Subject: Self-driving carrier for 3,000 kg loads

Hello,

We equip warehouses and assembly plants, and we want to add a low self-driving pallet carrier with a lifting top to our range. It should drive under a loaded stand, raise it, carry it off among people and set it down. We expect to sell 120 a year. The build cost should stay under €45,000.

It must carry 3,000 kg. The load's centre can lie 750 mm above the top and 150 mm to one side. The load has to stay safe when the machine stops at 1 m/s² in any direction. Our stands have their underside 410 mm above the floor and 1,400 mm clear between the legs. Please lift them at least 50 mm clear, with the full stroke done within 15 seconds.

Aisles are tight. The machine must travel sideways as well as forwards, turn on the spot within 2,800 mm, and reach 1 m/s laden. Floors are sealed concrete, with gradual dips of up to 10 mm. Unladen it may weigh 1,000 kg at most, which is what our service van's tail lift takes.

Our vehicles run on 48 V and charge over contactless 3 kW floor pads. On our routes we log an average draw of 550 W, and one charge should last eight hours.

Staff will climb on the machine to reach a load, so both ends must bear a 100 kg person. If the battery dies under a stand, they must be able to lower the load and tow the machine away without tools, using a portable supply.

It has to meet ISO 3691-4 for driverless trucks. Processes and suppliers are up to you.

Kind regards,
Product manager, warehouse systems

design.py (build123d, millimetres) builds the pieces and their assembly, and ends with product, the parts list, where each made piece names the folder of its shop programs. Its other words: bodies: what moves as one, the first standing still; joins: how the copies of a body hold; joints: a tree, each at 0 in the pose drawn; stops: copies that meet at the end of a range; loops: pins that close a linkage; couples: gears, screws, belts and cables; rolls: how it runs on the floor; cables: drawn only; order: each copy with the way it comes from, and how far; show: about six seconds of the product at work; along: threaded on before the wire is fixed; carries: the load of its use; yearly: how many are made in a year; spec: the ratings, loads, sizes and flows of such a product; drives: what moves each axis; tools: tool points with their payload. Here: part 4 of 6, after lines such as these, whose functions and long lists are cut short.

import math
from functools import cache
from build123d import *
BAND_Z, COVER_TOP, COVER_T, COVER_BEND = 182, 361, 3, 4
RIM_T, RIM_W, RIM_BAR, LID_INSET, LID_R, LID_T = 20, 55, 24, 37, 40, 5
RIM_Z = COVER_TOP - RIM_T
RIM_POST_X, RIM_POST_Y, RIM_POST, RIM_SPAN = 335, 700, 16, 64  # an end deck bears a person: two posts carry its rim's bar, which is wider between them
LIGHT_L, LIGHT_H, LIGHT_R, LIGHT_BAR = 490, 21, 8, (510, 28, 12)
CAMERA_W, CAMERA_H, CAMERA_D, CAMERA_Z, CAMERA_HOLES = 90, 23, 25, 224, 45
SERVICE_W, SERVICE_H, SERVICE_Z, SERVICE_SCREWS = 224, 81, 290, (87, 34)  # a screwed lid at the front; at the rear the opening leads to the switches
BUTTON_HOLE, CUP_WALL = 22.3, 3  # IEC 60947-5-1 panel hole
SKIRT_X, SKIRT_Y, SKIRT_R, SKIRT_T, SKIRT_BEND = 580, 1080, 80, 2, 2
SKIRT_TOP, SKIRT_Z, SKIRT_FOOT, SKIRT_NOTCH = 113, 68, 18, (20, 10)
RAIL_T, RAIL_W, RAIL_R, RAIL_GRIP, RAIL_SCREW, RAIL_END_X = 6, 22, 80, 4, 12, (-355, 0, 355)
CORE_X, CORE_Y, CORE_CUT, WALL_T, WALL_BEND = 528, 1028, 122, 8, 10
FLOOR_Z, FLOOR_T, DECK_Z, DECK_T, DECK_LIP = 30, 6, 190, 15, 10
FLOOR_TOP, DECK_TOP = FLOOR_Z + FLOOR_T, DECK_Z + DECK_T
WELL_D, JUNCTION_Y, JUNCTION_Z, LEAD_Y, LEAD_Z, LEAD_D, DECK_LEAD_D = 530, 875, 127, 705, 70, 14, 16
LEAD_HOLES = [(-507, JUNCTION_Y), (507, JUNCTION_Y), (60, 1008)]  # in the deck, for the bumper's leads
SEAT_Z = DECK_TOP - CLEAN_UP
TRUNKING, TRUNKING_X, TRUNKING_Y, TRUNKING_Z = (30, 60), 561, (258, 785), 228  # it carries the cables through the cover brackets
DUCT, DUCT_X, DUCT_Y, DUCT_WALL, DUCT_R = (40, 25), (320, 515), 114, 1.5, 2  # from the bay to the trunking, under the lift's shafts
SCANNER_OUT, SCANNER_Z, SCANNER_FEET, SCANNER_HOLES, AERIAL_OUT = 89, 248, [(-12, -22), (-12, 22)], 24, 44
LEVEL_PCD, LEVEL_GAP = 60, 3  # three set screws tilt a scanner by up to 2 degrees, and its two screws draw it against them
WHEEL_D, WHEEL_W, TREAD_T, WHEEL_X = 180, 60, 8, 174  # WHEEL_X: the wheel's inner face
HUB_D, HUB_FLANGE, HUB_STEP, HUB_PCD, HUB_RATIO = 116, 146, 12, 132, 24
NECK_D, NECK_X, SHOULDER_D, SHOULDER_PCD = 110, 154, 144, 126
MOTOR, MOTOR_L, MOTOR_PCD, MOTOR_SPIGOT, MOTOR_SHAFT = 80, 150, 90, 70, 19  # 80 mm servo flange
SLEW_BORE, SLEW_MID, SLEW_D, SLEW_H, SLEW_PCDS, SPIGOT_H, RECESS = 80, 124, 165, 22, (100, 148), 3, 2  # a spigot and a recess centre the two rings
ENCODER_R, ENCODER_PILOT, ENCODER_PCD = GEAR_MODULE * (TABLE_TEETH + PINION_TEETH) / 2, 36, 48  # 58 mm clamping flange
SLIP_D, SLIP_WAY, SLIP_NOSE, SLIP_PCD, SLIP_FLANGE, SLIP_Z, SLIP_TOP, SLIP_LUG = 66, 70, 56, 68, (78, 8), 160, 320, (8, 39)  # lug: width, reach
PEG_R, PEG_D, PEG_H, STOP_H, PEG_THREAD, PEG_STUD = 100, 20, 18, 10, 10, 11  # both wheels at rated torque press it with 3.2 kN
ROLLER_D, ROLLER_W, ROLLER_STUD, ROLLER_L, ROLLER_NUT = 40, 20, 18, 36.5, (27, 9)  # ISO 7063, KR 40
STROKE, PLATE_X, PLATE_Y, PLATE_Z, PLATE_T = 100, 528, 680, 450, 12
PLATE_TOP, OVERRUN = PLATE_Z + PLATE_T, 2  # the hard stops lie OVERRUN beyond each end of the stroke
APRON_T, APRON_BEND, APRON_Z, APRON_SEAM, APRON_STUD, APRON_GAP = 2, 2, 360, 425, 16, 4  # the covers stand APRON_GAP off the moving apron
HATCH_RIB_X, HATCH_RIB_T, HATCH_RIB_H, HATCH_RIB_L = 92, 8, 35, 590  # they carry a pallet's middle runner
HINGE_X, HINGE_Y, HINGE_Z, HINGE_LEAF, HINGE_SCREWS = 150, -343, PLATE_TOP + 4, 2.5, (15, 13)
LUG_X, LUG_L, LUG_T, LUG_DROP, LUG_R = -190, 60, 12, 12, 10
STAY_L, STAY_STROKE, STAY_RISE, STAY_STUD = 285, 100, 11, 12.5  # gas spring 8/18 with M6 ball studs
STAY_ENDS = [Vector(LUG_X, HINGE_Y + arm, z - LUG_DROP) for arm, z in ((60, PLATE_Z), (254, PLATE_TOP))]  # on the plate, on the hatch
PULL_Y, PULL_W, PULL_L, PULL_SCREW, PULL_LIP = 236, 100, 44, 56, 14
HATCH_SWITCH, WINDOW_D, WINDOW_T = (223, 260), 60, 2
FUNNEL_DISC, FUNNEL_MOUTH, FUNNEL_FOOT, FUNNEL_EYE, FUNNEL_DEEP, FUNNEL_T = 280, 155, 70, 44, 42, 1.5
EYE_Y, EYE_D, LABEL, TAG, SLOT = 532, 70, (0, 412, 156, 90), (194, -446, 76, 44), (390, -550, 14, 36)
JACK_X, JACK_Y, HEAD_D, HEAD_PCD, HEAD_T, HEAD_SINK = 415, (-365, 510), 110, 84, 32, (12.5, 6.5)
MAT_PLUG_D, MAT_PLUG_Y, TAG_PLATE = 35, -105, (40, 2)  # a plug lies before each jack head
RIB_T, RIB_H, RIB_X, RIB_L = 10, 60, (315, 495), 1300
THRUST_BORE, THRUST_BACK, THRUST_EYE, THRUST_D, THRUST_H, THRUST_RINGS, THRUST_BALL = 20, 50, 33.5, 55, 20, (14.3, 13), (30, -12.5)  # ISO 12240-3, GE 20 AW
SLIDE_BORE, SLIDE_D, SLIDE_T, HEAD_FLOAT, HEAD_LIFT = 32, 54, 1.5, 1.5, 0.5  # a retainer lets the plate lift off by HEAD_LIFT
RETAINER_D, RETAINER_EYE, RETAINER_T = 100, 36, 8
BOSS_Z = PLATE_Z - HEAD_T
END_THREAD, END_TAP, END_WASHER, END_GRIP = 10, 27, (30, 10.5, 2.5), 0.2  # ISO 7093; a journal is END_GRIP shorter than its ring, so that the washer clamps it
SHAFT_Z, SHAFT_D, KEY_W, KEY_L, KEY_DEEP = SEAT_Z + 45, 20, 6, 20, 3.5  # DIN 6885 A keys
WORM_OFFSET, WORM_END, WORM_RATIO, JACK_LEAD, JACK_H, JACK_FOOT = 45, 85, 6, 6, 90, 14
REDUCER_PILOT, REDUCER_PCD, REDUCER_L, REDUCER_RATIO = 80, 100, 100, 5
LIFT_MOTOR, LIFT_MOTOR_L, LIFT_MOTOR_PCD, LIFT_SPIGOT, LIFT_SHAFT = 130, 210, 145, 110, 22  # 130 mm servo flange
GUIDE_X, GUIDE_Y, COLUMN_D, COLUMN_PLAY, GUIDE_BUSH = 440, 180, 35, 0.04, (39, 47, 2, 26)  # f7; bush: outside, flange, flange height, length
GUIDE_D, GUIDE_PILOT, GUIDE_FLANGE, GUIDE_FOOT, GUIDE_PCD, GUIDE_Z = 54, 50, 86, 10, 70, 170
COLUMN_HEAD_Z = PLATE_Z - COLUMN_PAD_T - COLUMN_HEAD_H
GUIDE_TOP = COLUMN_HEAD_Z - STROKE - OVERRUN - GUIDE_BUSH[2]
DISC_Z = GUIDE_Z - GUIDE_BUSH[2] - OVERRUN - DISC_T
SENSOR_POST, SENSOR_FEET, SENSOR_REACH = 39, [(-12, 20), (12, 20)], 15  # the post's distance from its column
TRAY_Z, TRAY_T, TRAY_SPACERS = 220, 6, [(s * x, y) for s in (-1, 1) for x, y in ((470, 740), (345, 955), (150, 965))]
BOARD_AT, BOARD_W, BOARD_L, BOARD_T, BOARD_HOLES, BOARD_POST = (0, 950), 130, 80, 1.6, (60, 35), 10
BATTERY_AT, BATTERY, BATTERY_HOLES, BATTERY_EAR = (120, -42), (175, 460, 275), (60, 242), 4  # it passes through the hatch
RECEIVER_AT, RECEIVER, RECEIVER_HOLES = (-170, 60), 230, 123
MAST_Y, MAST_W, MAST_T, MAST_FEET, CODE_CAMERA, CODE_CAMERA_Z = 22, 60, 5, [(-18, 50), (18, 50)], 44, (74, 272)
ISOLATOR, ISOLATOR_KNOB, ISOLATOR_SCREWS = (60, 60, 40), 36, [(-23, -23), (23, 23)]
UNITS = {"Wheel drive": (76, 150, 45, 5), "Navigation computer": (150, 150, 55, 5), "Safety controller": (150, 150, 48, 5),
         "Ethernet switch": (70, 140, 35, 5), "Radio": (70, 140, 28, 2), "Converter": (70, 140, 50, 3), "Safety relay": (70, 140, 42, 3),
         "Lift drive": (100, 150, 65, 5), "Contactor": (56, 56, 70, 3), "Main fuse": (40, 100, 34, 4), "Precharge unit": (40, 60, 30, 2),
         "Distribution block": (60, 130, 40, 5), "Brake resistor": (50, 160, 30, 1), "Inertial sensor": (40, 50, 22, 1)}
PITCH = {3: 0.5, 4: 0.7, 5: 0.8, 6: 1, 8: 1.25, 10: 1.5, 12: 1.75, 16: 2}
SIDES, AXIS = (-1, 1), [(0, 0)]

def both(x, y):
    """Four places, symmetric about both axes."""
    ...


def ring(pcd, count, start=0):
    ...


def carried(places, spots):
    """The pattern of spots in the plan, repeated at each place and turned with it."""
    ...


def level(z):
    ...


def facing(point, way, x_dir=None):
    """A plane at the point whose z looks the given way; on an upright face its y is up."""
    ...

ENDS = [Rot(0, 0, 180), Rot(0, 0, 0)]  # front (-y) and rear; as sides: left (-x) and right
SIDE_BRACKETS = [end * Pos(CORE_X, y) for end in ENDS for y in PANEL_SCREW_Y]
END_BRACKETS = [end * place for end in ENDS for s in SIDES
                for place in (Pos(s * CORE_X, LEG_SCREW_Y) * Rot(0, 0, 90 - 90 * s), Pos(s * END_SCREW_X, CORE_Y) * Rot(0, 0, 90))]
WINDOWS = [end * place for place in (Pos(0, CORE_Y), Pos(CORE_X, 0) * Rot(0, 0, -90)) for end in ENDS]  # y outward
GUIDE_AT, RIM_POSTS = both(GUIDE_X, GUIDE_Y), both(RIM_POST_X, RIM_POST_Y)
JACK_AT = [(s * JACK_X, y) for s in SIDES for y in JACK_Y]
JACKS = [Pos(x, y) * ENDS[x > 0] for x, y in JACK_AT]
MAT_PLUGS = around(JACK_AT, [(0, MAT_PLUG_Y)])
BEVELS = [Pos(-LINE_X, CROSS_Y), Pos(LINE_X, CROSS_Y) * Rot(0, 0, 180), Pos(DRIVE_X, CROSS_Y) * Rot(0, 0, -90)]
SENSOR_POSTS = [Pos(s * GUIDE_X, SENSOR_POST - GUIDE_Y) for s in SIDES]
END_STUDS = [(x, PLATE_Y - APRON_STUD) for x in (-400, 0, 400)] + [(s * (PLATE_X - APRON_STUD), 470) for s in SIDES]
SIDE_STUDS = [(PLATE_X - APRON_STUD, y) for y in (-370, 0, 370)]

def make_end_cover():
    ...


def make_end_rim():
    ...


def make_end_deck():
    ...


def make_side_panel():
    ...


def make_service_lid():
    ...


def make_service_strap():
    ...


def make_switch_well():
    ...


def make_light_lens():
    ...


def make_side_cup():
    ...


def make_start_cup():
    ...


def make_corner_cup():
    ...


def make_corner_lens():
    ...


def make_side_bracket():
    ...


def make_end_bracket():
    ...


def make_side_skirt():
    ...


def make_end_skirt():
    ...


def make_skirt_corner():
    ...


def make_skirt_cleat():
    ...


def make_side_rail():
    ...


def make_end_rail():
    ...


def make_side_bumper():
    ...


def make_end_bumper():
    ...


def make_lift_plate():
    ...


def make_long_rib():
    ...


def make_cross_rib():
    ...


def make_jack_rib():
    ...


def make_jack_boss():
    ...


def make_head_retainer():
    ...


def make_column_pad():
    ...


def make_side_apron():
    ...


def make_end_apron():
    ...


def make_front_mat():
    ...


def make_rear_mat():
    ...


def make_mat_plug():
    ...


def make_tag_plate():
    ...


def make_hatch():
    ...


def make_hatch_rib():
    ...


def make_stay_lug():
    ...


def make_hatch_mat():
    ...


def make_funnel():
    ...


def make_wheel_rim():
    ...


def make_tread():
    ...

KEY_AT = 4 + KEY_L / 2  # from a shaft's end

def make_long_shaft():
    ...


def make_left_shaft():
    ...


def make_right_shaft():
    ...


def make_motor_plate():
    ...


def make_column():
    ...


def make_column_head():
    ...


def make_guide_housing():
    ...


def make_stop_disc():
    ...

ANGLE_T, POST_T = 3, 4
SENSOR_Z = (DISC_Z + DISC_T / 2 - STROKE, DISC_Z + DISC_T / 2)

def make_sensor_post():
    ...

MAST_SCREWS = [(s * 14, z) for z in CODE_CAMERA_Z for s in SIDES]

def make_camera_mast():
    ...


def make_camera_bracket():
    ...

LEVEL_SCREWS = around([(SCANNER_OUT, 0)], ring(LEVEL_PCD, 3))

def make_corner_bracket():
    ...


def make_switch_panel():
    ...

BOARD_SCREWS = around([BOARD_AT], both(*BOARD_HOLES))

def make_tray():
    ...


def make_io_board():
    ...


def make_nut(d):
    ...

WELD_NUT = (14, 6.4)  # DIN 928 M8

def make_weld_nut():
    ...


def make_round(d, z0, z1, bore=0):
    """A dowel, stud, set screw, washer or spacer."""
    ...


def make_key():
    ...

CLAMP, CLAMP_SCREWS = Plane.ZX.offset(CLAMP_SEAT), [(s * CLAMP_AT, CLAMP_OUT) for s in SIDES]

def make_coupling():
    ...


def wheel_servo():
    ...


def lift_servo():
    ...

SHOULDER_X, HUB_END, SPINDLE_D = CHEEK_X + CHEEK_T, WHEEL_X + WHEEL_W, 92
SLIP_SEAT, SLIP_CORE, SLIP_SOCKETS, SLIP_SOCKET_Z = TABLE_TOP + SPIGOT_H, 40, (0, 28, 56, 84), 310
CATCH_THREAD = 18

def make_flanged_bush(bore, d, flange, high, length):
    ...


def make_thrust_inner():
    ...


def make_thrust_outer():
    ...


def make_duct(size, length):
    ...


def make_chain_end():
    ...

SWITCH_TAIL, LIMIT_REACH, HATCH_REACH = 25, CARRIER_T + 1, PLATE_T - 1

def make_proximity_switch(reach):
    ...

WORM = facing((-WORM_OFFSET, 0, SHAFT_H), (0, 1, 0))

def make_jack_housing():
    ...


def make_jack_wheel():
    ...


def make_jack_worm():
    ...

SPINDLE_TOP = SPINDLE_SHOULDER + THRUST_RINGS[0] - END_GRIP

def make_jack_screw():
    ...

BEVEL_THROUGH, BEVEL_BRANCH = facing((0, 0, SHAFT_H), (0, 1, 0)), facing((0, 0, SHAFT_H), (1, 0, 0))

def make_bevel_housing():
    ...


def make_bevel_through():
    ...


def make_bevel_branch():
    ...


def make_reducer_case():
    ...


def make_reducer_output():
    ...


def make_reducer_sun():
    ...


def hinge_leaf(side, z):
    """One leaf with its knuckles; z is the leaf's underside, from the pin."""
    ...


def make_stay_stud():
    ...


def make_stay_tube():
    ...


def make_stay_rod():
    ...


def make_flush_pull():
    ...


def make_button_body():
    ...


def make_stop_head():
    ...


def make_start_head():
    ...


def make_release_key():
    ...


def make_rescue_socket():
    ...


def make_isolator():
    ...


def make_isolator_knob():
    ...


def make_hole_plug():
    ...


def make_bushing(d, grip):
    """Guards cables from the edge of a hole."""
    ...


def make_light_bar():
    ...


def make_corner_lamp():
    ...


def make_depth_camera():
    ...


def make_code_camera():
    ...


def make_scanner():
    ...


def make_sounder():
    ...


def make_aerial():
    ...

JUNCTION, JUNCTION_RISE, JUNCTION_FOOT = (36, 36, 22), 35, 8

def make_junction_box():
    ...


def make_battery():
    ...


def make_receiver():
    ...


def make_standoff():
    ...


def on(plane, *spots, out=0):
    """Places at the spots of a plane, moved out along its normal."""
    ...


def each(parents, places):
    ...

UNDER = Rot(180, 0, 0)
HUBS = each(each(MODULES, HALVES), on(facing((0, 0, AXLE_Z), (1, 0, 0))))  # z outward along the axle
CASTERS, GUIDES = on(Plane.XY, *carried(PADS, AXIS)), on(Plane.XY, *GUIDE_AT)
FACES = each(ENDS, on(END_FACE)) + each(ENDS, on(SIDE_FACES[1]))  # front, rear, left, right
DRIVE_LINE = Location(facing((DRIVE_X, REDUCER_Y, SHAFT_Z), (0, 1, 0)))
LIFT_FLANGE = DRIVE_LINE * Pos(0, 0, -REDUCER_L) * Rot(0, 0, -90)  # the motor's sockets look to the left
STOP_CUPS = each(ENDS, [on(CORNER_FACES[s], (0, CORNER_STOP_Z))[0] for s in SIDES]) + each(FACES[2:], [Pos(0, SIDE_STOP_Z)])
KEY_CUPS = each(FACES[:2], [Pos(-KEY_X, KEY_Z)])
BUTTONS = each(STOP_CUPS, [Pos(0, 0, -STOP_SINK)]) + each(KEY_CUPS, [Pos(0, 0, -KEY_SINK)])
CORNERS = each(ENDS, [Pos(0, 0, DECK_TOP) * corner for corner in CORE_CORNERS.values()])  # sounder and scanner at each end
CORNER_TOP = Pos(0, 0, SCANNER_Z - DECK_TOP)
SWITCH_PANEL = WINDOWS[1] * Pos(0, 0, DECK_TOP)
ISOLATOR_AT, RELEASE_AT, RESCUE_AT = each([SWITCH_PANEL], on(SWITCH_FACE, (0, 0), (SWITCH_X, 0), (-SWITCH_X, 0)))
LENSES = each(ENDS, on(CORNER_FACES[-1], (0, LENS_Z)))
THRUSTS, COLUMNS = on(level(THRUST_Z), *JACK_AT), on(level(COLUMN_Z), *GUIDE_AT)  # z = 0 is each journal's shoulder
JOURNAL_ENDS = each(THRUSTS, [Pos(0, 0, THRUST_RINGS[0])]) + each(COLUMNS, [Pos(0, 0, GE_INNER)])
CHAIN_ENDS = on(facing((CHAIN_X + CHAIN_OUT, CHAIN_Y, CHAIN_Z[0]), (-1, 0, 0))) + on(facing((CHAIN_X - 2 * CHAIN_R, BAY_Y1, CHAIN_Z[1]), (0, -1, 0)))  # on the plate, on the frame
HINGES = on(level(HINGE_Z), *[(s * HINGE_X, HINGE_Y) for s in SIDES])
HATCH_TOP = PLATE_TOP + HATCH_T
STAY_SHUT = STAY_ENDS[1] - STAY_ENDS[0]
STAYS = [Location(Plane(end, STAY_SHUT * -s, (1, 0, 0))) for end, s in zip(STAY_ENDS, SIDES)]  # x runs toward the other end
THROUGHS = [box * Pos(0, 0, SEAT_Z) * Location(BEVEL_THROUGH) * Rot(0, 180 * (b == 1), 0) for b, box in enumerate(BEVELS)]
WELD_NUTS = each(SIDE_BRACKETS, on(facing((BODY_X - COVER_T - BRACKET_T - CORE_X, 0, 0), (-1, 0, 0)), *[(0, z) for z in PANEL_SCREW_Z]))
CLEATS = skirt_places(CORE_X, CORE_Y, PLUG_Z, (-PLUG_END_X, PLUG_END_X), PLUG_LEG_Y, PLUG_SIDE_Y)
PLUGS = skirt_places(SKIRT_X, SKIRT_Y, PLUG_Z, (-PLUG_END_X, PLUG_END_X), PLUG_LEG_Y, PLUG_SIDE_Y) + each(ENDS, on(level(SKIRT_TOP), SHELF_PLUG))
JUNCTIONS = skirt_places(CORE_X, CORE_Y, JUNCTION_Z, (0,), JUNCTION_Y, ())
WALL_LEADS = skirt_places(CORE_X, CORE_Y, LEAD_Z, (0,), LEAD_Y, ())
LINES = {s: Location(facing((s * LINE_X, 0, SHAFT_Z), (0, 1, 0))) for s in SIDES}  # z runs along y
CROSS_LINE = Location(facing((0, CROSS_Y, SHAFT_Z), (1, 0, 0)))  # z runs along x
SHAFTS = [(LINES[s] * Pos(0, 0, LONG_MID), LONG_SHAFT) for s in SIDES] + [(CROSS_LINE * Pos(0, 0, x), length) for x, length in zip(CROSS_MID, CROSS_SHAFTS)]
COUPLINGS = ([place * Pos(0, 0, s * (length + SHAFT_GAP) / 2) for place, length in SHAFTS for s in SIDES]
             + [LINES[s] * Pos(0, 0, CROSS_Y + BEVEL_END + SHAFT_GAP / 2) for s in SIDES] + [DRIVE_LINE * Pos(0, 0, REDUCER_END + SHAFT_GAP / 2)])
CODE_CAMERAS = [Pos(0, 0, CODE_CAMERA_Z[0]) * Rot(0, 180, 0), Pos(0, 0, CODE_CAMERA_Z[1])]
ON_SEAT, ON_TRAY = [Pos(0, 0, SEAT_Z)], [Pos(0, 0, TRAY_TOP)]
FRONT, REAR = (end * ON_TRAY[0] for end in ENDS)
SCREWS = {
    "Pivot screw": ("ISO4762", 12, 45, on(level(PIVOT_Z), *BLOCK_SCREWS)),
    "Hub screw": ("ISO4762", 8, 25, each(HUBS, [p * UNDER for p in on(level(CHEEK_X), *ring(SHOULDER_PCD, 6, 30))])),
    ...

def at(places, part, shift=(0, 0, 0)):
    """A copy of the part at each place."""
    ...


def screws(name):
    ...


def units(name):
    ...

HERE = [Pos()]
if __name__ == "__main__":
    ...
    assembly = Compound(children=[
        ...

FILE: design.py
        *at(HUBS, wheel_servo()[3], (0, 0, NECK_X)),  # Wheel motor encoder
        *at(HUBS, make_wheel_rim(), (0, 0, WHEEL_X)),  # Wheel rim
        *at(HUBS, make_tread(), (0, 0, WHEEL_X)),  # Tread
        *at(each(JACKS, ON_SEAT), make_jack_housing()),  # Jack housing
        *at(each(JACKS, ON_SEAT), make_jack_wheel()),  # Jack worm wheel
        *at(each(each(JACKS, ON_SEAT), on(WORM)), make_jack_worm()),  # Jack worm
        *at(each(JACKS, ON_SEAT), make_jack_screw()),  # Jack spindle
        *at(each(BEVELS, ON_SEAT), make_bevel_housing()),  # Bevel box
        *at(THROUGHS, make_bevel_through()),  # Bevel through shaft
        *at(each(each(BEVELS, ON_SEAT), on(BEVEL_BRANCH)), make_bevel_branch()),  # Bevel branch shaft
        *at([place for place, _ in SHAFTS[:2]], make_long_shaft()),  # Long shaft
        *at([SHAFTS[2][0]], make_left_shaft()),  # Left shaft
        *at([SHAFTS[3][0]], make_right_shaft()),  # Right shaft
        *at([place * Pos(0, 0, s * (length / 2 - KEY_AT)) for place, length in SHAFTS for s in SIDES], make_key()),  # Key
        *at(COUPLINGS, make_coupling()),  # Coupling
        *at([DRIVE_LINE], make_motor_plate()),  # Motor plate
        *at([DRIVE_LINE], make_reducer_case()),  # Lift reducer
        *at([DRIVE_LINE], make_reducer_output()),  # Lift reducer output
        *at([DRIVE_LINE * Rot(0, 0, -90)], make_reducer_sun()),  # Lift reducer sun
        *at([LIFT_FLANGE], lift_servo()[0]),  # Lift motor stator
        *at([LIFT_FLANGE], lift_servo()[1]),  # Lift motor rotor
        *at([LIFT_FLANGE], lift_servo()[2]),  # Lift motor brake
        *at([LIFT_FLANGE], lift_servo()[3]),  # Lift motor encoder
        *at(THRUSTS, make_thrust_inner()),  # Head bearing inner ring
        *at(THRUSTS, make_thrust_outer()),  # Head bearing outer ring
        *at(THRUSTS, make_round(SLIDE_D, 0, SLIDE_T, SLIDE_BORE), (0, 0, THRUST_H)),  # Slide washer
        *at(on(level(BOSS_Z - RETAINER_T), *JACK_AT), make_head_retainer()),  # Head retainer
        *at(JOURNAL_ENDS, make_round(END_WASHER[0], 0, END_WASHER[2], END_WASHER[1])),  # Journal washer
        *at(GUIDES, make_guide_housing(), (0, 0, SEAT_Z)),  # Guide housing
        *at(each(GUIDES, [Pos(0, 0, GUIDE_TOP), Pos(0, 0, GUIDE_Z) * UNDER]), make_flanged_bush(COLUMN_D, *GUIDE_BUSH)),  # Column bush
        *at(COLUMNS, make_column()),  # Column
        *at(GUIDES, make_column_head(), (0, 0, COLUMN_HEAD_Z)),  # Column head
        *at(GUIDES, make_stop_disc(), (0, 0, DISC_Z)),  # Stop disc
        *at(SENSOR_POSTS, make_sensor_post(), (0, 0, FLOOR_TOP)),  # Sensor post
        *at(each(SENSOR_POSTS, on(facing((0, 0, 0), (0, 1, 0)), *[(0, z) for z in SENSOR_Z])), make_proximity_switch(SENSOR_REACH)),  # Lift switch
        *at(HERE, make_lift_plate(), (0, 0, PLATE_Z)),  # Lift plate
        *at([Location(Plane((s * x + RIB_T / 2, 0, PLATE_Z), (0, 1, 0), (-1, 0, 0))) for x in RIB_X for s in SIDES], make_long_rib()),  # Long rib
        *at([Location(Plane((0, y - RIB_T / 2, PLATE_Z), (1, 0, 0), (0, 1, 0))) for y in JACK_Y], make_cross_rib()),  # Cross rib
        *at([Location(Plane((math.copysign(RIB_X[0] + RIB_T / 2, x), y, PLATE_Z), (x, 0, 0), (0, x, 0))) for x, y in JACK_AT], make_jack_rib(), (0, 0, -RIB_T / 2)),  # Jack rib
        *at([p * UNDER for p in on(level(PLATE_Z), *JACK_AT)], make_jack_boss()),  # Jack boss
        *at([p * UNDER for p in on(level(PLATE_Z), *GUIDE_AT)], make_column_pad()),  # Column pad
        *at(ENDS, make_end_apron()),  # End apron
        *at(ENDS, make_side_apron()),  # Side apron
        *at([p * UNDER for p in on(level(PLATE_TOP + APRON_T), *carried(ENDS, END_STUDS), *carried(ENDS, SIDE_STUDS))], make_round(4, 0, 20)),  # Apron stud
        *at([p * UNDER for p in on(level(PLATE_Z), *carried(ENDS, END_STUDS), *carried(ENDS, SIDE_STUDS))], make_nut(4)),  # Apron nut
        *at(HERE, make_front_mat(), (0, 0, PLATE_TOP)),  # Front mat
        *at(HERE, make_rear_mat(), (0, 0, PLATE_TOP)),  # Rear mat
        *at(on(level(PLATE_TOP), *MAT_PLUGS), make_mat_plug()),  # Mat plug
        *at(ENDS[::-1], make_tag_plate(), (TAG[0] + (TAG[2] - TAG_PLATE[0]) / 2 - 1, TAG[1], PLATE_TOP)),  # Tag plate
        *at([Pos(*HATCH_SWITCH, PLATE_Z) * UNDER], make_proximity_switch(HATCH_REACH)),  # Hatch switch
        *at(CHAIN_ENDS, make_chain_end()),  # Chain end
        *at(HERE, make_hatch(), (0, 0, PLATE_TOP)),  # Hatch
        *at([Location(Plane((s * HATCH_RIB_X + HATCH_RIB_T / 2, 0, PLATE_TOP), (0, 1, 0), (-1, 0, 0))) for s in SIDES], make_hatch_rib()),  # Hatch rib
        *at(HERE, make_hatch_mat(), (0, 0, HATCH_TOP)),  # Hatch mat
        *at(HERE, make_funnel(), (0, 0, HATCH_TOP)),  # Funnel
        *at(HERE, make_round(WINDOW_D, 0, WINDOW_T), (0, 0, HATCH_TOP - FUNNEL_DEEP)),  # Camera window
        *at(HERE, make_flush_pull(), (0, PULL_Y, HATCH_TOP)),  # Flush pull
        *at(HINGES, hinge_leaf(-1, PLATE_TOP - HINGE_Z)),  # Hinge plate leaf
        *at(HINGES, hinge_leaf(1, HATCH_TOP - HINGE_Z)),  # Hinge hatch leaf
        *at([Location(facing(end, (1, 0, 0))) for end in STAY_ENDS], make_stay_lug(), (0, 0, -LUG_T)),  # Stay lug
        *at(STAYS, make_stay_stud()),  # Gas spring stud
        *at(STAYS[:1], make_stay_rod()),  # Gas spring rod
        *at(STAYS[1:], make_stay_tube()),  # Gas spring tube
        *at(HERE, make_battery(), (*BATTERY_AT, FLOOR_TOP)),  # Battery
        *at(HERE, make_receiver(), (*RECEIVER_AT, FLOOR_TOP)),  # Charging receiver
        *at(HERE, make_camera_mast(), (0, 0, FLOOR_TOP)),  # Camera mast
        *at(CODE_CAMERAS, make_code_camera()),  # Code camera
        *at(ENDS, make_tray(), (0, 0, TRAY_Z)),  # Tray
        *at(each(ENDS, on(level(DECK_TOP), *TRAY_SPACERS)), make_round(12, 0, TRAY_Z - DECK_TOP, 6.4)),  # Tray spacer
        *at(each([FRONT, REAR], on(Plane.XY, *BOARD_SCREWS)), make_standoff()),  # Standoff
        *at([FRONT, REAR], make_io_board(), (*BOARD_AT, BOARD_POST)),  # IO board
        *units("Wheel drive"),  # Wheel drive
        *units("Navigation computer"),  # Navigation computer
        *units("Safety controller"),  # Safety controller
        *units("Ethernet switch"),  # Ethernet switch
        *units("Radio"),  # Radio
        *units("Converter"),  # Converter
        *units("Safety relay"),  # Safety relay
        *units("Lift drive"),  # Lift drive
        *units("Contactor"),  # Contactor
        *units("Main fuse"),  # Main fuse
        *units("Precharge unit"),  # Precharge unit
        *units("Distribution block"),  # Distribution block
        *units("Brake resistor"),  # Brake resistor
        *units("Inertial sensor"),  # Inertial sensor
        *at(each(CORNERS, HERE), make_corner_bracket()),  # Corner bracket
        *at(each(CORNERS[1::2], [CORNER_TOP]), make_scanner(), (SCANNER_OUT, 0, -LEVEL_GAP)),  # Laser scanner
        *at(each(CORNERS[1::2], [CORNER_TOP * p for p in on(level(10 - LEVEL_GAP), *LEVEL_SCREWS)]), make_round(5, -10, 0)),  # Levelling screw
        *at(each(CORNERS[::2], [CORNER_TOP]), make_sounder(), (SCANNER_OUT, 0, 0)),  # Sounder
        *at(each(CORNERS[::2], [CORNER_TOP]), make_aerial(), (AERIAL_OUT, 0, 0)),  # Aerial
        *at(WINDOWS, make_camera_bracket(), (0, 0, DECK_TOP)),  # Camera bracket
        *at(FACES, make_depth_camera(), (0, CAMERA_Z, -CAMERA_D)),  # Depth camera
        *at([SWITCH_PANEL], make_switch_panel()),  # Switch panel
        *at([ISOLATOR_AT], make_isolator(), (0, 0, -ANGLE_T)),  # Battery isolator
        *at([ISOLATOR_AT], make_isolator_knob(), (0, 0, -ANGLE_T)),  # Isolator knob
        *at([RELEASE_AT], make_button_body()),  # Brake release switch
        *at([RELEASE_AT], make_release_key()),  # Brake release key
        *at([RESCUE_AT], make_rescue_socket()),  # Rescue socket
        *at(JUNCTIONS, make_junction_box(), (0, 0, -WALL_T)),  # Junction box
        *at(WALL_LEADS, make_bushing(LEAD_D, WALL_T)),  # Wall bushing
        *at(each(ENDS, on(level(DECK_TOP), *LEAD_HOLES)), make_bushing(DECK_LEAD_D, DECK_T)),  # Deck bushing
        *at(SIDE_BRACKETS, make_side_bracket(), (0, 0, DECK_TOP)),  # Side bracket
        *at(WELD_NUTS, make_weld_nut()),  # Weld nut
        *at(END_BRACKETS, make_end_bracket(), (0, 0, DECK_TOP)),  # End bracket
        *at(on(level(TRUNKING_Z), *both(TRUNKING_X, sum(TRUNKING_Y) / 2)), make_duct(TRUNKING, TRUNKING_Y[1] - TRUNKING_Y[0])),  # Trunking
        *at([p * Rot(0, 0, 90) for p in on(level(DECK_TOP), *both(sum(DUCT_X) / 2, DUCT_Y))], make_duct(DUCT, DUCT_X[1] - DUCT_X[0])),  # Deck duct
        *at(on(level(DECK_TOP), *RIM_POSTS), make_nut(RIM_POST)),  # Rim post nut
        *at(ENDS, make_end_skirt()),  # End skirt
        *at(ENDS, make_side_skirt()),  # Side skirt
        *at(each(ENDS, [Pos(s * (SKIRT_X - SKIRT_R), SKIRT_Y - SKIRT_R, SKIRT_Z) * Rot(0, 0, 45 - 45 * s) for s in SIDES]), make_skirt_corner()),  # Skirt corner
        *at(CLEATS, make_skirt_cleat()),  # Skirt cleat
        *at(PLUGS, make_hole_plug()),  # Hole plug
        *at(ENDS, make_end_rail(), (0, 0, SKIRT_Z - RAIL_T)),  # End rail
        *at(ENDS, make_side_rail(), (0, 0, SKIRT_Z - RAIL_T)),  # Side rail
        *at(ENDS, make_end_bumper(), (0, 0, SKIRT_Z - RAIL_T / 2)),  # End bumper
        *at(ENDS, make_side_bumper(), (0, 0, SKIRT_Z - RAIL_T / 2)),  # Side bumper
        *at(ENDS, make_side_panel()),  # Side panel
        *at(ENDS, make_end_cover()),  # End cover
        *at(ENDS, make_end_rim(), (0, 0, RIM_Z)),  # End rim
        *at(ENDS, make_end_deck(), (0, 0, COVER_TOP - LID_T)),  # End deck
        *at(FACES[:1], make_service_lid(), (0, SERVICE_Z, -COVER_T)),  # Service lid
        *at(each(FACES[:1], [Pos(s * SERVICE_SCREWS[0], SERVICE_Z) for s in SIDES]), make_service_strap(), (0, 0, -2 * COVER_T)),  # Service strap
        *at(FACES[1:2], make_switch_well(), (0, SERVICE_Z, 0)),  # Switch well
        *at(FACES, make_light_lens(), (0, 0, -COVER_T)),  # Light lens
        *at(FACES, make_light_bar(), (0, BAND_Z + LIGHT_BAR[1] / 2, -COVER_T)),  # Light bar
        *at(each(LENSES, [Rot(-90, 0, 0) * Rot(0, 0, 180)]), make_corner_lens()),  # Corner lens
        *at(LENSES, make_corner_lamp(), (0, 0, -COVER_T - 7)),  # Corner lamp
        *at(STOP_CUPS[:4], make_corner_cup()),  # Corner cup
        *at(STOP_CUPS[4:], make_side_cup()),  # Side cup
        *at(KEY_CUPS, make_start_cup()),  # Start cup
        *at(BUTTONS[:6], make_button_body()),  # Stop button
        *at(BUTTONS[:6], make_stop_head()),  # Stop button head
        *at(BUTTONS[6:], make_button_body()),  # Start button
        *at(BUTTONS[6:], make_start_head()),  # Start button head
        *at([*BUTTONS, RELEASE_AT, RESCUE_AT], make_round(29, -6, 0, 22), (0, 0, -CUP_WALL)),  # Button nut
        *screws("Pivot screw"),  # Pivot screw
        *screws("Hub screw"),  # Hub screw
        *screws("Wheel motor screw"),  # Wheel motor screw
        *screws("Wheel screw"),  # Wheel screw
        *screws("Cheek screw"),  # Cheek screw
        *screws("Pin screw"),  # Pin screw
        *screws("Leg screw"),  # Leg screw
        *screws("Slip ring screw"),  # Slip ring screw
        *screws("Inner ring screw"),  # Inner ring screw
        *screws("Outer ring screw"),  # Outer ring screw
        *screws("Encoder screw"),  # Encoder screw
        *screws("Jack screw"),  # Jack screw
        *screws("Bevel box screw"),  # Bevel box screw
        *screws("Coupling screw"),  # Coupling screw
        *screws("Reducer screw"),  # Reducer screw
        *screws("Lift motor screw"),  # Lift motor screw
        *screws("Motor plate screw"),  # Motor plate screw
        *screws("Guide screw"),  # Guide screw
        *screws("Journal screw"),  # Journal screw
        *screws("Chain screw"),  # Chain screw
        *screws("Disc screw"),  # Disc screw
        *screws("Column screw"),  # Column screw
        *screws("Head screw"),  # Head screw
        *screws("Plate hinge screw"),  # Plate hinge screw
        *screws("Hatch screw"),  # Hatch screw
        *screws("Funnel screw"),  # Funnel screw
        *screws("Bracket screw"),  # Bracket screw
        *screws("Camera screw"),  # Camera screw
        *screws("Scanner screw"),  # Scanner screw
        *screws("Switch panel screw"),  # Switch panel screw
        *screws("Isolator screw"),  # Isolator screw
        *screws("Post screw"),  # Post screw
        *screws("Mast screw"),  # Mast screw
        *screws("Code camera screw"),  # Code camera screw
        *screws("Floor unit screw"),  # Floor unit screw
        *screws("Tray unit screw"),  # Tray unit screw
        *screws("Board screw"),  # Board screw
        *screws("Tray screw"),  # Tray screw
        *screws("Battery screw"),  # Battery screw
        *screws("Junction screw"),  # Junction screw
        *screws("Cleat screw"),  # Cleat screw
        *screws("Rail screw"),  # Rail screw
        *screws("Panel screw"),  # Panel screw
        *screws("Cover screw"),  # Cover screw
        *screws("Service screw"),  # Service screw
        *screws("Rim post"),  # Rim post
        *screws("Deck screw"),  # Deck screw
    ])


# ---- The product
def n(name, *numbers):
    """Copies by their numbers, counted from 0."""
    return [f"{name}-{i + 1}" for i in numbers]


def lot(name, count, *blocks):
    """Copies in blocks of count: the first block, or those named."""
    return [copy for b in blocks or [0] for copy in n(name, *range(b * count, (b + 1) * count))]


def every(name):
    return lot(name, len(SCREWS[name][3]))


def of(i, *names):
    """Copy i of each of these pieces."""
    return [f"{name}-{i + 1}" for name in names]


def spot(place, *point):
    return [round(v, 3) for v in (place * Pos(*point or (0, 0, 0))).position]


def way(place, *direction):
    return [round(a - b, 3) for a, b in zip(spot(place, *direction or (0, 0, 1)), spot(place))]


def back(direction):
    return [-v for v in direction]


def made(material, finish, *names):
    return {name: {"folder": name.lower().replace(" ", "_"), "material": material, "finish": finish} for name in names}


def bought(what, **parts):
    """A unit as sold: for each of its parts the finish, grams and threads."""
    return {name.replace("_", " "): {"bought": what, "finish": finish, "grams": grams, **({"threads": sum(threads, [])} if threads else {})}
            for name, (finish, grams, *threads) in parts.items()}


def tapped(d, spots, z0, z1, male=False, pitch=None):
    return [{"male": male, "d": d, "pitch": pitch or PITCH[d], "from": [x, y, z0], "to": [x, y, z1]} for x, y in spots]


S235, S355, C45, DC01, ALU = "mild steel S235", "structural steel S355", "steel C45", "steel DC01", "aluminium 5052-H32"
RED, BLACK, WHITE, DECK, ZINC = "#e8231f paint", "#2b2b2b paint", "white paint", "#3a3a3a paint", "zinc steel"
SWITCH = "inductive proximity switch M12 x 1, 4 mm, PNP, 24 V, with lock nut"
UNIT_DATA = {"Wheel drive": ("safe-motion servo drive 48 V, 30 A, 80 A peak, logic 24 V, with STO, SS1, SBC, safe speed on FSoE, CAN and a brake release input", 650), "Navigation computer": ("fanless industrial computer 24 V 45 W", 1500),
             "Safety controller": ("safety controller PL e, 24 V, 32 inputs, 8 outputs, 8.2 kohm edge inputs, FSoE master with speed monitor", 800), "Ethernet switch": ("Ethernet switch 8 ports with PoE, 24 V", 400),
             "Radio": ("Wi-Fi client, PoE 24 V, two aerial ports", 350), "Converter": ("DC/DC converter 48 V to 24 V, 480 W, fused", 800),
             "Safety relay": ("safety relay module 24 V, 4 contacts 6 A, off-delay 1.5 s", 350), "Lift drive": ("servo drive 48 V, 50 A, 120 A peak, logic 24 V, with STO, SS1, SBC, CAN and chopper", 1100),
             "Contactor": ("sealed DC contactor 48 V 250 A, coil 24 V, mirror contact", 450), "Main fuse": ("fuse box 80 V: 125 A, and taps fused at 15 A and 5 A", 300),
             "Precharge unit": ("precharge relay and resistor 48 V, 22 ohm", 120), "Distribution block": ("fused distribution block 48 V 250 A, 2 poles", 600),
             "Brake resistor": ("brake resistor 1.5 ohm 300 W, aluminium case", 550), "Inertial sensor": ("inertial sensor 24 V, CAN", 80)}

pieces = {
    **made(S355, RED, "Main deck", "Floor", "Bulkhead"), **made(S235, RED, "Side wall", "End wall", "Towing eye", "Side bracket", "End bracket"),
    **made(S355, BLACK, "Carrier", "Lever", "Trunnion", "Caster pad", "Riser", "Roller block"), **made("wear steel 450 HB", BLACK, "Slot block"),
    **made(S355, ZINC, "Pivot block", "Turntable", "Fork leg", "Axle plate", "Cheek", "Motor plate", "Guide housing", "Column head", "Head retainer"), **made(S355, "grey paint", "Wheel rim"),
    **made(C45, "steel", "Rocker pin", "Column"), **made(C45, "blackened steel", "Long shaft", "Left shaft", "Right shaft"),
    **made("free-cutting steel 11SMnPb30", ZINC, "Stop disc"),
    **made("brass C360", "brass", "Pinion"), **made("TPU", "#d9621c plastic", "Tread"),
    **made(S355, BLACK, "Lift plate", "Long rib", "Cross rib", "Jack rib", "Jack boss", "Column pad", "Stay lug", "Hatch", "Hatch rib"), **made(DC01, BLACK, "End apron", "Side apron"),
    **made("rubber NBR", "#303030 rubber", "Front mat", "Rear mat", "Hatch mat", "Mat plug"), **made("aluminium 1050-H14", BLACK, "Funnel"), **made(ALU, BLACK, "Tag plate"),
    **made(S235, ZINC, "Sensor post", "Camera mast", "Camera bracket", "Corner bracket", "Switch panel"), **made(ALU, "aluminium", "Tray"), **made("FR4", "green", "IO board"),
    **made(DC01, WHITE, "End skirt", "Side skirt", "Skirt corner"), **made(S355, WHITE, "Skirt cleat"), **made(ALU, WHITE, "End rail", "Side rail"),
    **made(ALU, RED, "Side panel", "End cover", "End rim", "Service lid", "Service strap"), **made(ALU, DECK, "End deck"),
    **made("acrylic", "#8ff0ee plastic", "Light lens"), **made("PETG", "#777b7d plastic", "Corner lens"), **made("PA12", "#c81814 plastic", "Corner cup", "Side cup", "Start cup", "Switch well"),
    **{name: {"bought": f"{standard} M{d}x{length}", **({"finish": "blackened steel"} if name in ("Panel screw", "Rail screw", "Junction screw", "Head screw", "Hatch screw", "Funnel screw") else {})}
       for name, (standard, d, length, _) in SCREWS.items()},
    "Caster nut": {"bought": "ISO4032 M12"}, "Caster stud": {"bought": "ROD M12x45"}, "Levelling screw": {"bought": "ISO4026 M5x10"}, "Apron nut": {"bought": "ISO4032 M4"},
    "Apron stud": {"bought": "STUD M4x20", "finish": BLACK}, "Rim post nut": {"bought": f"ISO4032 M{RIM_POST}"}, "Leg dowel": {"bought": "ISO2338 6x20"}, "Cheek dowel": {"bought": "ISO2338 6x20"},
    **bought("twin-wheel swivel castor 150 x 50, polyurethane, plate 140 x 110, 1600 kg", Caster_plate=(ZINC, 1900), Caster_fork=(ZINC, 2300), Caster_wheels=("#b5451d plastic", 6800)),
    **bought("axial spherical plain bearing GE 20 AW, 20 x 55 x 20, steel on PTFE, 224 kN", Head_bearing_inner_ring=("steel", 115), Head_bearing_outer_ring=("steel", 135)),
    **bought("composite thrust washer 32 x 54 x 1.5, steel with PTFE lining", Slide_washer=("steel", 16)),
    **bought("large washer ISO 7093 10.5 x 30 x 2.5, 300 HV", Journal_washer=(ZINC, 12)),
    **bought("flanged composite bush 35 x 39 x 26, flange 47", Column_bush=("tin-plated steel", 53)),
    **bought("diamond locating pin, hardened and ground, head 6 f7 x 13, shank 4 r6 x 8", Leg_diamond_pin=("steel", 2.6)),
    **bought("slotted spring pin ISO 8752 3 x 20, heavy duty, 6.32 kN", Pinion_pin=("oiled spring steel", 0.7)),
    **bought("PVC cable trunking 30 x 60 with lid, 527 long", Trunking=("grey plastic", 190)),
    **bought("PVC cable trunking 40 x 25 with lid, self-adhesive, 195 long", Deck_duct=("grey plastic", 50)),
    **bought("end bracket of a drag chain 12 x 16, radius 38, 420 long, with strain relief", Chain_end=("black plastic", 8)),
    **bought("spherical plain bearing GE 25, 25 x 42 x 20, steel on PTFE, sealed, 51 kN", Pivot_bearing_inner_ring=("steel", 50), Pivot_bearing_outer_ring=("steel", 65)),
    **bought("stud track roller KR 40, M18 x 1.5, sealed, 18 kN static", Link_roller=("steel", 245, tapped(ROLLER_STUD, AXIS, -ROLLER_L, 19 - ROLLER_L, True, 1.5))),
    **bought("thin nut M18 x 1.5", Link_nut=(ZINC, 27, tapped(ROLLER_STUD, AXIS, 0, ROLLER_NUT[1], False, 1.5))),
    **bought("shoulder screw 16 x 45, thread M12, 12.9", Bogie_catch=("blackened steel", 120, tapped(12, AXIS, -CATCH_THREAD, 0, True))),
    **bought("slip ring 66 mm, 8 ways 30 A (60 A peak) and 16 screened signal ways, rotor with flange and plugged leads",
             Slip_ring_case=("aluminium", 650), Slip_ring_rotor=("black plastic", 600, tapped(4, ring(SLIP_PCD, 4, 45), SLIP_SEAT, SLIP_SEAT + SLIP_FLANGE[1]))),
    **bought("four-point slewing ring ball bearing 80 x 165 x 22, sealed", Slewing_outer_ring=("steel", 1500, tapped(6, ring(SLEW_PCDS[1], 8, 22.5), 0, SLEW_H)),
             Slewing_inner_ring=("steel", 1100, tapped(6, ring(SLEW_PCDS[0], 8, 22.5), 0, SLEW_H))),
    **bought("multi-turn absolute rotary encoder 58 mm, shaft 10 with cross hole 3, CANopen Safety, 24 V", Swivel_encoder=("aluminium", 280, tapped(4, ring(ENCODER_PCD, 3, 90), 0, 11)), Encoder_shaft=("steel", 40)),
    **bought("stop pin 20 x 10, stud M10, hardened", Swivel_stop=("blackened steel", 29, tapped(PEG_THREAD, AXIS, -PEG_STUD, 0, True))),
    **bought("stop pin 20 x 13, stud M10, hardened", Bogie_stop=("blackened steel", 36, tapped(PEG_THREAD, AXIS, -PEG_STUD, 0, True))),
    **bought("stop pin 20 x 18, stud M10, hardened", Swivel_peg=("blackened steel", 48, tapped(PEG_THREAD, AXIS, -PEG_STUD, 0, True))),
    **bought("snap bushing for a hole of 14, grip 8, nylon", Wall_bushing=("black plastic", 1)),
    **bought("snap bushing for a hole of 16, grip 15, nylon", Deck_bushing=("black plastic", 2)),
    **bought("square weld nut DIN 928 M8", Weld_nut=(RED, 7, tapped(8, AXIS, 0, WELD_NUT[1]))),
    **bought(SWITCH, Swivel_switch=("chrome", 30, tapped(12, AXIS, -LIMIT_REACH, 0, True, 1)), Lift_switch=("chrome", 30, tapped(12, AXIS, -SENSOR_REACH, 0, True, 1))),
    **bought("fail-safe inductive switch M12 x 1, flush, PL d, 2 OSSD, 24 V, with lock nut", Hatch_switch=("chrome", 30, tapped(12, AXIS, -HATCH_REACH, 0, True, 1))),
    **bought("flanged sintered bush 25 x 32 x 15, flange 39 x 3.5", Rocker_bush=("bronze", 40)),

    **bought("planetary wheel hub gearbox 24:1, 150 N m, 8 kN radial, with taper roller bearings and lip seal",
             Hub_gearbox=("black paint", 2900, tapped(6, ring(MOTOR_PCD, 4, 45), NECK_X, NECK_X + 14), tapped(8, ring(SHOULDER_PCD, 6, 30), SHOULDER_X, WHEEL_X)),
             Hub_gearbox_flange=("black paint", 2500, tapped(6, ring(HUB_PCD, 8), WHEEL_X + 0.5, WHEEL_X + HUB_STEP)), Hub_gearbox_sun=("steel", 220)),
    **bought("servo motor 80 mm, 48 V 1 kW, 3.18 N m, 3000 rpm, with 24 V spring brake 4 N m and safety encoder", Wheel_motor_stator=("black paint", 1900),
             Wheel_motor_rotor=("steel", 750), Wheel_motor_brake=("dark grey paint", 700), Wheel_motor_encoder=("black plastic", 250)),
    **bought("lead screw jack with worm gearbox 25 kN, Tr30 x 6, 6:1, stroke 100, self-locking, keyed against turning, journal 20", Jack_housing=("#35506b paint", 4800), Jack_worm_wheel=("bronze", 850), Jack_worm=("steel", 480),
             Jack_spindle=("steel", 1200, tapped(END_THREAD, AXIS, SPINDLE_TOP - END_TAP, SPINDLE_TOP))),
    **bought("spiral bevel gearbox 90, 1:1, 50 N m, shafts 20", Bevel_box=("#35506b paint", 2800), Bevel_through_shaft=("steel", 520), Bevel_branch_shaft=("steel", 290)),
    **bought("round-ended shaft key 6 x 6 x 20, C45", Key=("steel", 5)),
    **bought("clamping jaw coupling 48 x 64, bores 20 with keyway, 60 N m", Coupling=("aluminium", 240,
             [{"male": False, "d": 5, "pitch": PITCH[5], "from": [x, -1, z], "to": [x, -17, z]} for z, x in CLAMP_SCREWS])),
    **bought("planetary gearbox 115, 5:1, 190 N m, for a 130 mm servo",
             Lift_reducer=("aluminium", 4600, tapped(8, ring(REDUCER_PCD, 4, 45), -20, 0), tapped(8, ring(LIFT_MOTOR_PCD, 4, 45), -REDUCER_L, 20 - REDUCER_L)),
             Lift_reducer_output=("steel", 450), Lift_reducer_sun=("steel", 320)),
    **bought("servo motor 130 mm, 48 V 1.5 kW, 4.8 N m, 3000 rpm, with 24 V spring brake 8 N m and multi-turn encoder", Lift_motor_stator=("black paint", 4800),
             Lift_motor_rotor=("steel", 2200), Lift_motor_brake=("dark grey paint", 1700), Lift_motor_encoder=("black plastic", 500)),
    **bought("cranked butt hinge 50 x 40, black", Hinge_plate_leaf=(BLACK, 25), Hinge_hatch_leaf=(BLACK, 20)),
    **bought("gas spring 8/18 with end stop, stroke 100, 285 between ball sockets, 400 N", Gas_spring_tube=("black paint", 101), Gas_spring_rod=("chrome", 68),
             Gas_spring_stud=(ZINC, 9, tapped(6, AXIS, -STAY_STUD, 0, True))),
    **bought("flush pull 124 x 74 with finger lip, black", Flush_pull=(BLACK, 110)),
    **bought("toughened glass disc 60 x 2", Camera_window=("clear", 14)),
    **bought("LiFePO4 battery 48 V 100 Ah, 200 A, with fuse 150 A, own contactor and on/off input, protection, thermistors and CAN", Battery=("#27466e paint", 47000)),
    **bought("inductive charging receiver 48 V 3 kW, potted, with rectifier", Charging_receiver=("dark grey plastic", 5500)),
    **bought("code reading camera, PoE 24 V, with ring light", Code_camera=("#2a62a8 paint", 160,
             [{"male": False, "d": 4, "pitch": PITCH[4], "from": [x, CODE_CAMERA / 2, 0], "to": [x, CODE_CAMERA / 2 - 8, 0]} for x, _ in MAST_SCREWS[:2]])),
    **bought("stereo depth camera 90 x 23 x 25, USB 5 V", Depth_camera=("#262626 plastic", 75, tapped(3, [(s * CAMERA_HOLES / 2, 0) for s in SIDES], 0, 7))),
    **bought("safety laser scanner 270 degrees, PL d, 24 V 6 W", Laser_scanner=("black plastic", 700, tapped(5, [(0, s * SCANNER_HOLES) for s in SIDES], -14, 0))),
    **bought("electronic sounder 24 V 1 W, 90 dB", Sounder=("#a81a17 plastic", 90, tapped(5, [(0, s * SCANNER_HOLES) for s in SIDES], -14, 0))),
    **bought("Wi-Fi stub aerial 2.4 and 5 GHz, stud M8", Aerial=("black plastic", 20, tapped(8, AXIS, 0, 10, True))),
    **bought("junction box for a switching edge, 8.2 kohm, M8 insert", Junction_box=("grey plastic", 35, tapped(8, AXIS, -JUNCTION_FOOT, 0))),
    **bought("aluminium spacer 12 x 15, bore 6.4", Tray_spacer=("aluminium", 3)),
    **bought("male-female hexagon standoff M3 x 10 + 5", Standoff=("brass", 2, tapped(3, AXIS, -5, 0, True), tapped(3, AXIS, 3, BOARD_POST))),
    **bought("hole plug 18 mm, flat head 22, nylon", Hole_plug=("black plastic", 1)),
    **bought("rubber safety switching edge 11 x 12, clip-on, 2000 long", End_bumper=("black rubber", 260)),
    **bought("rubber safety switching edge 11 x 12, clip-on, 1359 long", Side_bumper=("black rubber", 180)),
    **bought("RGB LED light bar 510 x 28, 24 V 8 W, self-adhesive", Light_bar=("#a81a17 plastic", 160)),
    **bought("LED indicator module 24 V 1 W, self-adhesive", Corner_lamp=("white plastic", 8)),
    **bought("emergency stop button 22 mm, 40 mm head, short body, twist release, 2 NC", Stop_button=("#b81512 plastic", 22, tapped(22, AXIS, -14, 0, True, 1)), Stop_button_head=("#f50d0a plastic", 14)),
    **bought("on/off, start and reset push button 22 mm, 36 mm head, 4 NO", Start_button=("black plastic", 22, tapped(22, AXIS, -14, 0, True, 1)), Start_button_head=("#333333 plastic", 6)),
    **bought("rotary battery isolator 80 V 250 A, lockable, covered terminals", Battery_isolator=("black plastic", 260, tapped(4, ISOLATOR_SCREWS, -10, 0)), Isolator_knob=("#f50d0a plastic", 20)),
    **bought("key switch 22 mm, 24 V 6 A, 1 NO and 2 NC", Brake_release_switch=("black plastic", 30, tapped(22, AXIS, -14, 0, True, 1)), Brake_release_key=("chrome", 15)),
    **bought("touch-proof panel socket 22 mm, 4 poles, 48 V 50 A and 24 V 6 A, fused", Rescue_socket=("grey plastic", 45, tapped(22, AXIS, -14, 0, True, 1))),
    **bought("panel nut M22 x 1", Button_nut=("grey plastic", 3, tapped(22, AXIS, -6, 0, False, 1))),
    **{name: {"bought": what, "finish": "aluminium" if UNITS[name][0] > 70 else "dark grey plastic", "grams": grams} for name, (what, grams) in UNIT_DATA.items()},
}
for name in ("End bumper", "Side bumper"):
    pieces[name]["material"] = "rubber EPDM"
for name in ("Hole plug", "Wall bushing", "Deck bushing"):
    pieces[name]["material"] = "PA6"
for name in ("Trunking", "Deck duct"):
    pieces[name]["material"] = "PVC"
pieces["Pinion pin"].update(material="spring steel", flexible=True)
pieces["Weld nut"]["material"] = S235
pieces["Camera window"]["material"] = "glass"

bodies, joints, couples, stops, drives, joins = {"frame": n("Main deck", 0)}, [], [], [], [], []
X, Y, Z = [1, 0, 0], [0, 1, 0], [0, 0, 1]


def joint(name, kind, parent, copies, point, axis, **more):
    """A body and the joint that carries it, under one name."""
    bodies[name] = copies
    joints.append({"name": name, "type": kind, "on": parent, "moves": name, "at": point, "axis": axis, **more})


def geared(follows, drive, ratio, *between):
    couples.append({"follows": follows, "drive": drive, "ratio": ratio, "between": list(between), "unit": True})


def join(kind, firsts, seconds):
    """Joins the copies pair by pair; a shorter list of seconds is shared out evenly."""
    joins.extend([a, seconds[i * len(seconds) // len(firsts)], kind] for i, a in enumerate(firsts))


# Lift: 4.8 N m x 5 x 6 on Tr30 x 6 screws at 24% gives 36 kN; 3000 rpm give 10 mm/s.
joint("lift", "slide", "frame", of(0, "Lift plate", "Front mat", "Rear mat", "Hatch switch") + lot("Mat plug", 4) + lot("Tag plate", 2) + lot("Long rib", 4) + lot("Cross rib", 2) + lot("End apron", 2) + lot("Side apron", 2)
      + [copy for name in ("Jack spindle", "Jack rib", "Jack boss", "Head bearing inner ring", "Head bearing outer ring", "Slide washer", "Head retainer", "Column", "Column head", "Column pad", "Stop disc")
         for copy in lot(name, 4)] + lot("Pivot bearing inner ring", 4, 2) + lot("Pivot bearing outer ring", 4, 2) + lot("Journal washer", 8) + every("Journal screw")
      + lot("Apron stud", 16) + lot("Apron nut", 16) + lot("Hinge plate leaf", 2) + of(0, "Stay lug", "Gas spring stud", "Chain end") + lot("Chain screw", 2)
      + every("Head screw") + every("Column screw") + every("Disc screw") + every("Plate hinge screw"),
      [0, 0, PLATE_Z], Z, range=[-STROKE - OVERRUN, OVERRUN])
stops += [{"joint": "lift", "at": OVERRUN, "between": n("Stop disc", 0) + n("Column bush", 1)}, {"joint": "lift", "at": -STROKE - OVERRUN, "between": of(0, "Column head", "Column bush")}]
# The hatch's weight of 41 N m keeps it shut against the gas spring's 13; from about 50 degrees the spring opens it, until its stroke ends.
FOOT, HEAD = (end - Vector(LUG_X, HINGE_Y, HINGE_Z) for end in STAY_ENDS)
HATCH_OPEN = round(math.degrees(math.acos((FOOT.length ** 2 + HEAD.length ** 2 - STAY_L ** 2) / (2 * FOOT.length * HEAD.length))) - FOOT.get_angle(HEAD), 2)
joint("hatch", "hinge", "lift", of(0, "Hatch", "Hatch mat", "Funnel", "Camera window", "Flush pull") + of(1, "Stay lug", "Gas spring stud") + lot("Hatch rib", 2) + lot("Hinge hatch leaf", 2) + every("Hatch screw") + every("Funnel screw"),
      [0, HINGE_Y, HINGE_Z], X, range=[0, HATCH_OPEN], holds_by=of(0, "Gas spring tube", "Gas spring rod"))
joint("gas spring swing", "hinge", "lift", n("Gas spring rod", 0), spot(STAYS[0], 0, 0, STAY_RISE), X)
joint("gas spring stroke", "slide", "gas spring swing", n("Gas spring tube", 0), spot(STAYS[1], 0, 0, STAY_RISE), way(STAYS[0], 1, 0, 0),
      range=[round(length - STAY_SHUT.length, 2) for length in (STAY_L - STAY_STROKE, STAY_L)])
loops = [{"between": ["gas spring stroke", "hatch"], "at": spot(STAYS[1], 0, 0, STAY_RISE), "axis": X}]
stops += [{"joint": "hatch", "at": 0, "between": of(0, "Hatch", "Lift plate")}, {"joint": "hatch", "at": HATCH_OPEN, "between": of(0, "Gas spring tube", "Gas spring rod")}]
for j, place in enumerate(JACKS):
    joint(f"jack nut {j + 1}", "hinge", "frame", n("Jack worm wheel", j), spot(place, 0, 0, SHAFT_Z), Z)
geared("jack nut 1", "lift", -360 / JACK_LEAD, *of(0, "Jack worm wheel", "Jack spindle"))  # all four nuts turn alike, and each raises its own spindle
for i, (side, name) in enumerate(zip(SIDES, ("left line", "right line"))):
    joint(name, "hinge", "frame", lot("Jack worm", 2, i) + of(i, "Long shaft", "Bevel through shaft") + lot("Key", 2, i) + lot("Coupling", 2, i) + n("Coupling", 8 + i)
          + lot("Coupling screw", 4, i) + lot("Coupling screw", 2, 8 + i), spot(LINES[side]), Y)
geared("left line", "jack nut 1", -WORM_RATIO, *of(0, "Jack worm", "Jack worm wheel"))
joint("cross line", "hinge", "frame", of(0, "Left shaft", "Right shaft") + lot("Bevel branch shaft", 2) + n("Bevel through shaft", 2) + lot("Key", 4, 1) + lot("Coupling", 4, 1)
      + lot("Coupling screw", 8, 1), spot(CROSS_LINE), X)
geared("cross line", "left line", -1, *of(0, "Bevel branch shaft", "Bevel through shaft"))
geared("right line", "cross line", 1, *of(1, "Bevel through shaft", "Bevel branch shaft"))
for j, line, side in ((1, "left line", -1), (2, "right line", 1), (3, "right line", 1)):
    geared(f"jack nut {j + 1}", line, side / WORM_RATIO, *of(j, "Jack worm wheel", "Jack worm"))
joint("lift input", "hinge", "frame", n("Bevel branch shaft", 2) + n("Coupling", 10) + lot("Coupling screw", 2, 10) + n("Lift reducer output", 0), spot(DRIVE_LINE), Y)
geared("lift input", "cross line", 1, *of(2, "Bevel branch shaft", "Bevel through shaft"))
joint("lift rotor", "hinge", "frame", of(0, "Lift motor rotor", "Lift reducer sun"), spot(DRIVE_LINE), Y)
geared("lift rotor", "lift input", REDUCER_RATIO, *of(0, "Lift reducer sun", "Lift reducer output"))
drives.append({"joint": "lift", "by": of(0, "Lift motor stator", "Lift motor rotor"), "rated": 36000, "peak": 72000, "speed": 10, "brake": True})

# Drive modules: 3.18 N m x 24 at 92% gives 70 N m a wheel; 3000 rpm give 1.18 m/s. Bushes, links and the turntable's teeth run greased.
END_NAMES, WHEELS, ARMS = ("front", "rear"), [], ("suspension", "lever")


def arm(k):
    """What a bogie's carrier (k even) and its lever both bear."""
    return of(k, "Riser", "Caster pad", "Caster plate") + [copy for name, count in (("Trunnion", 2), ("Pivot bearing inner ring", 2), ("Caster stud", 4), ("Caster nut", 4)) for copy in lot(name, count, k)]
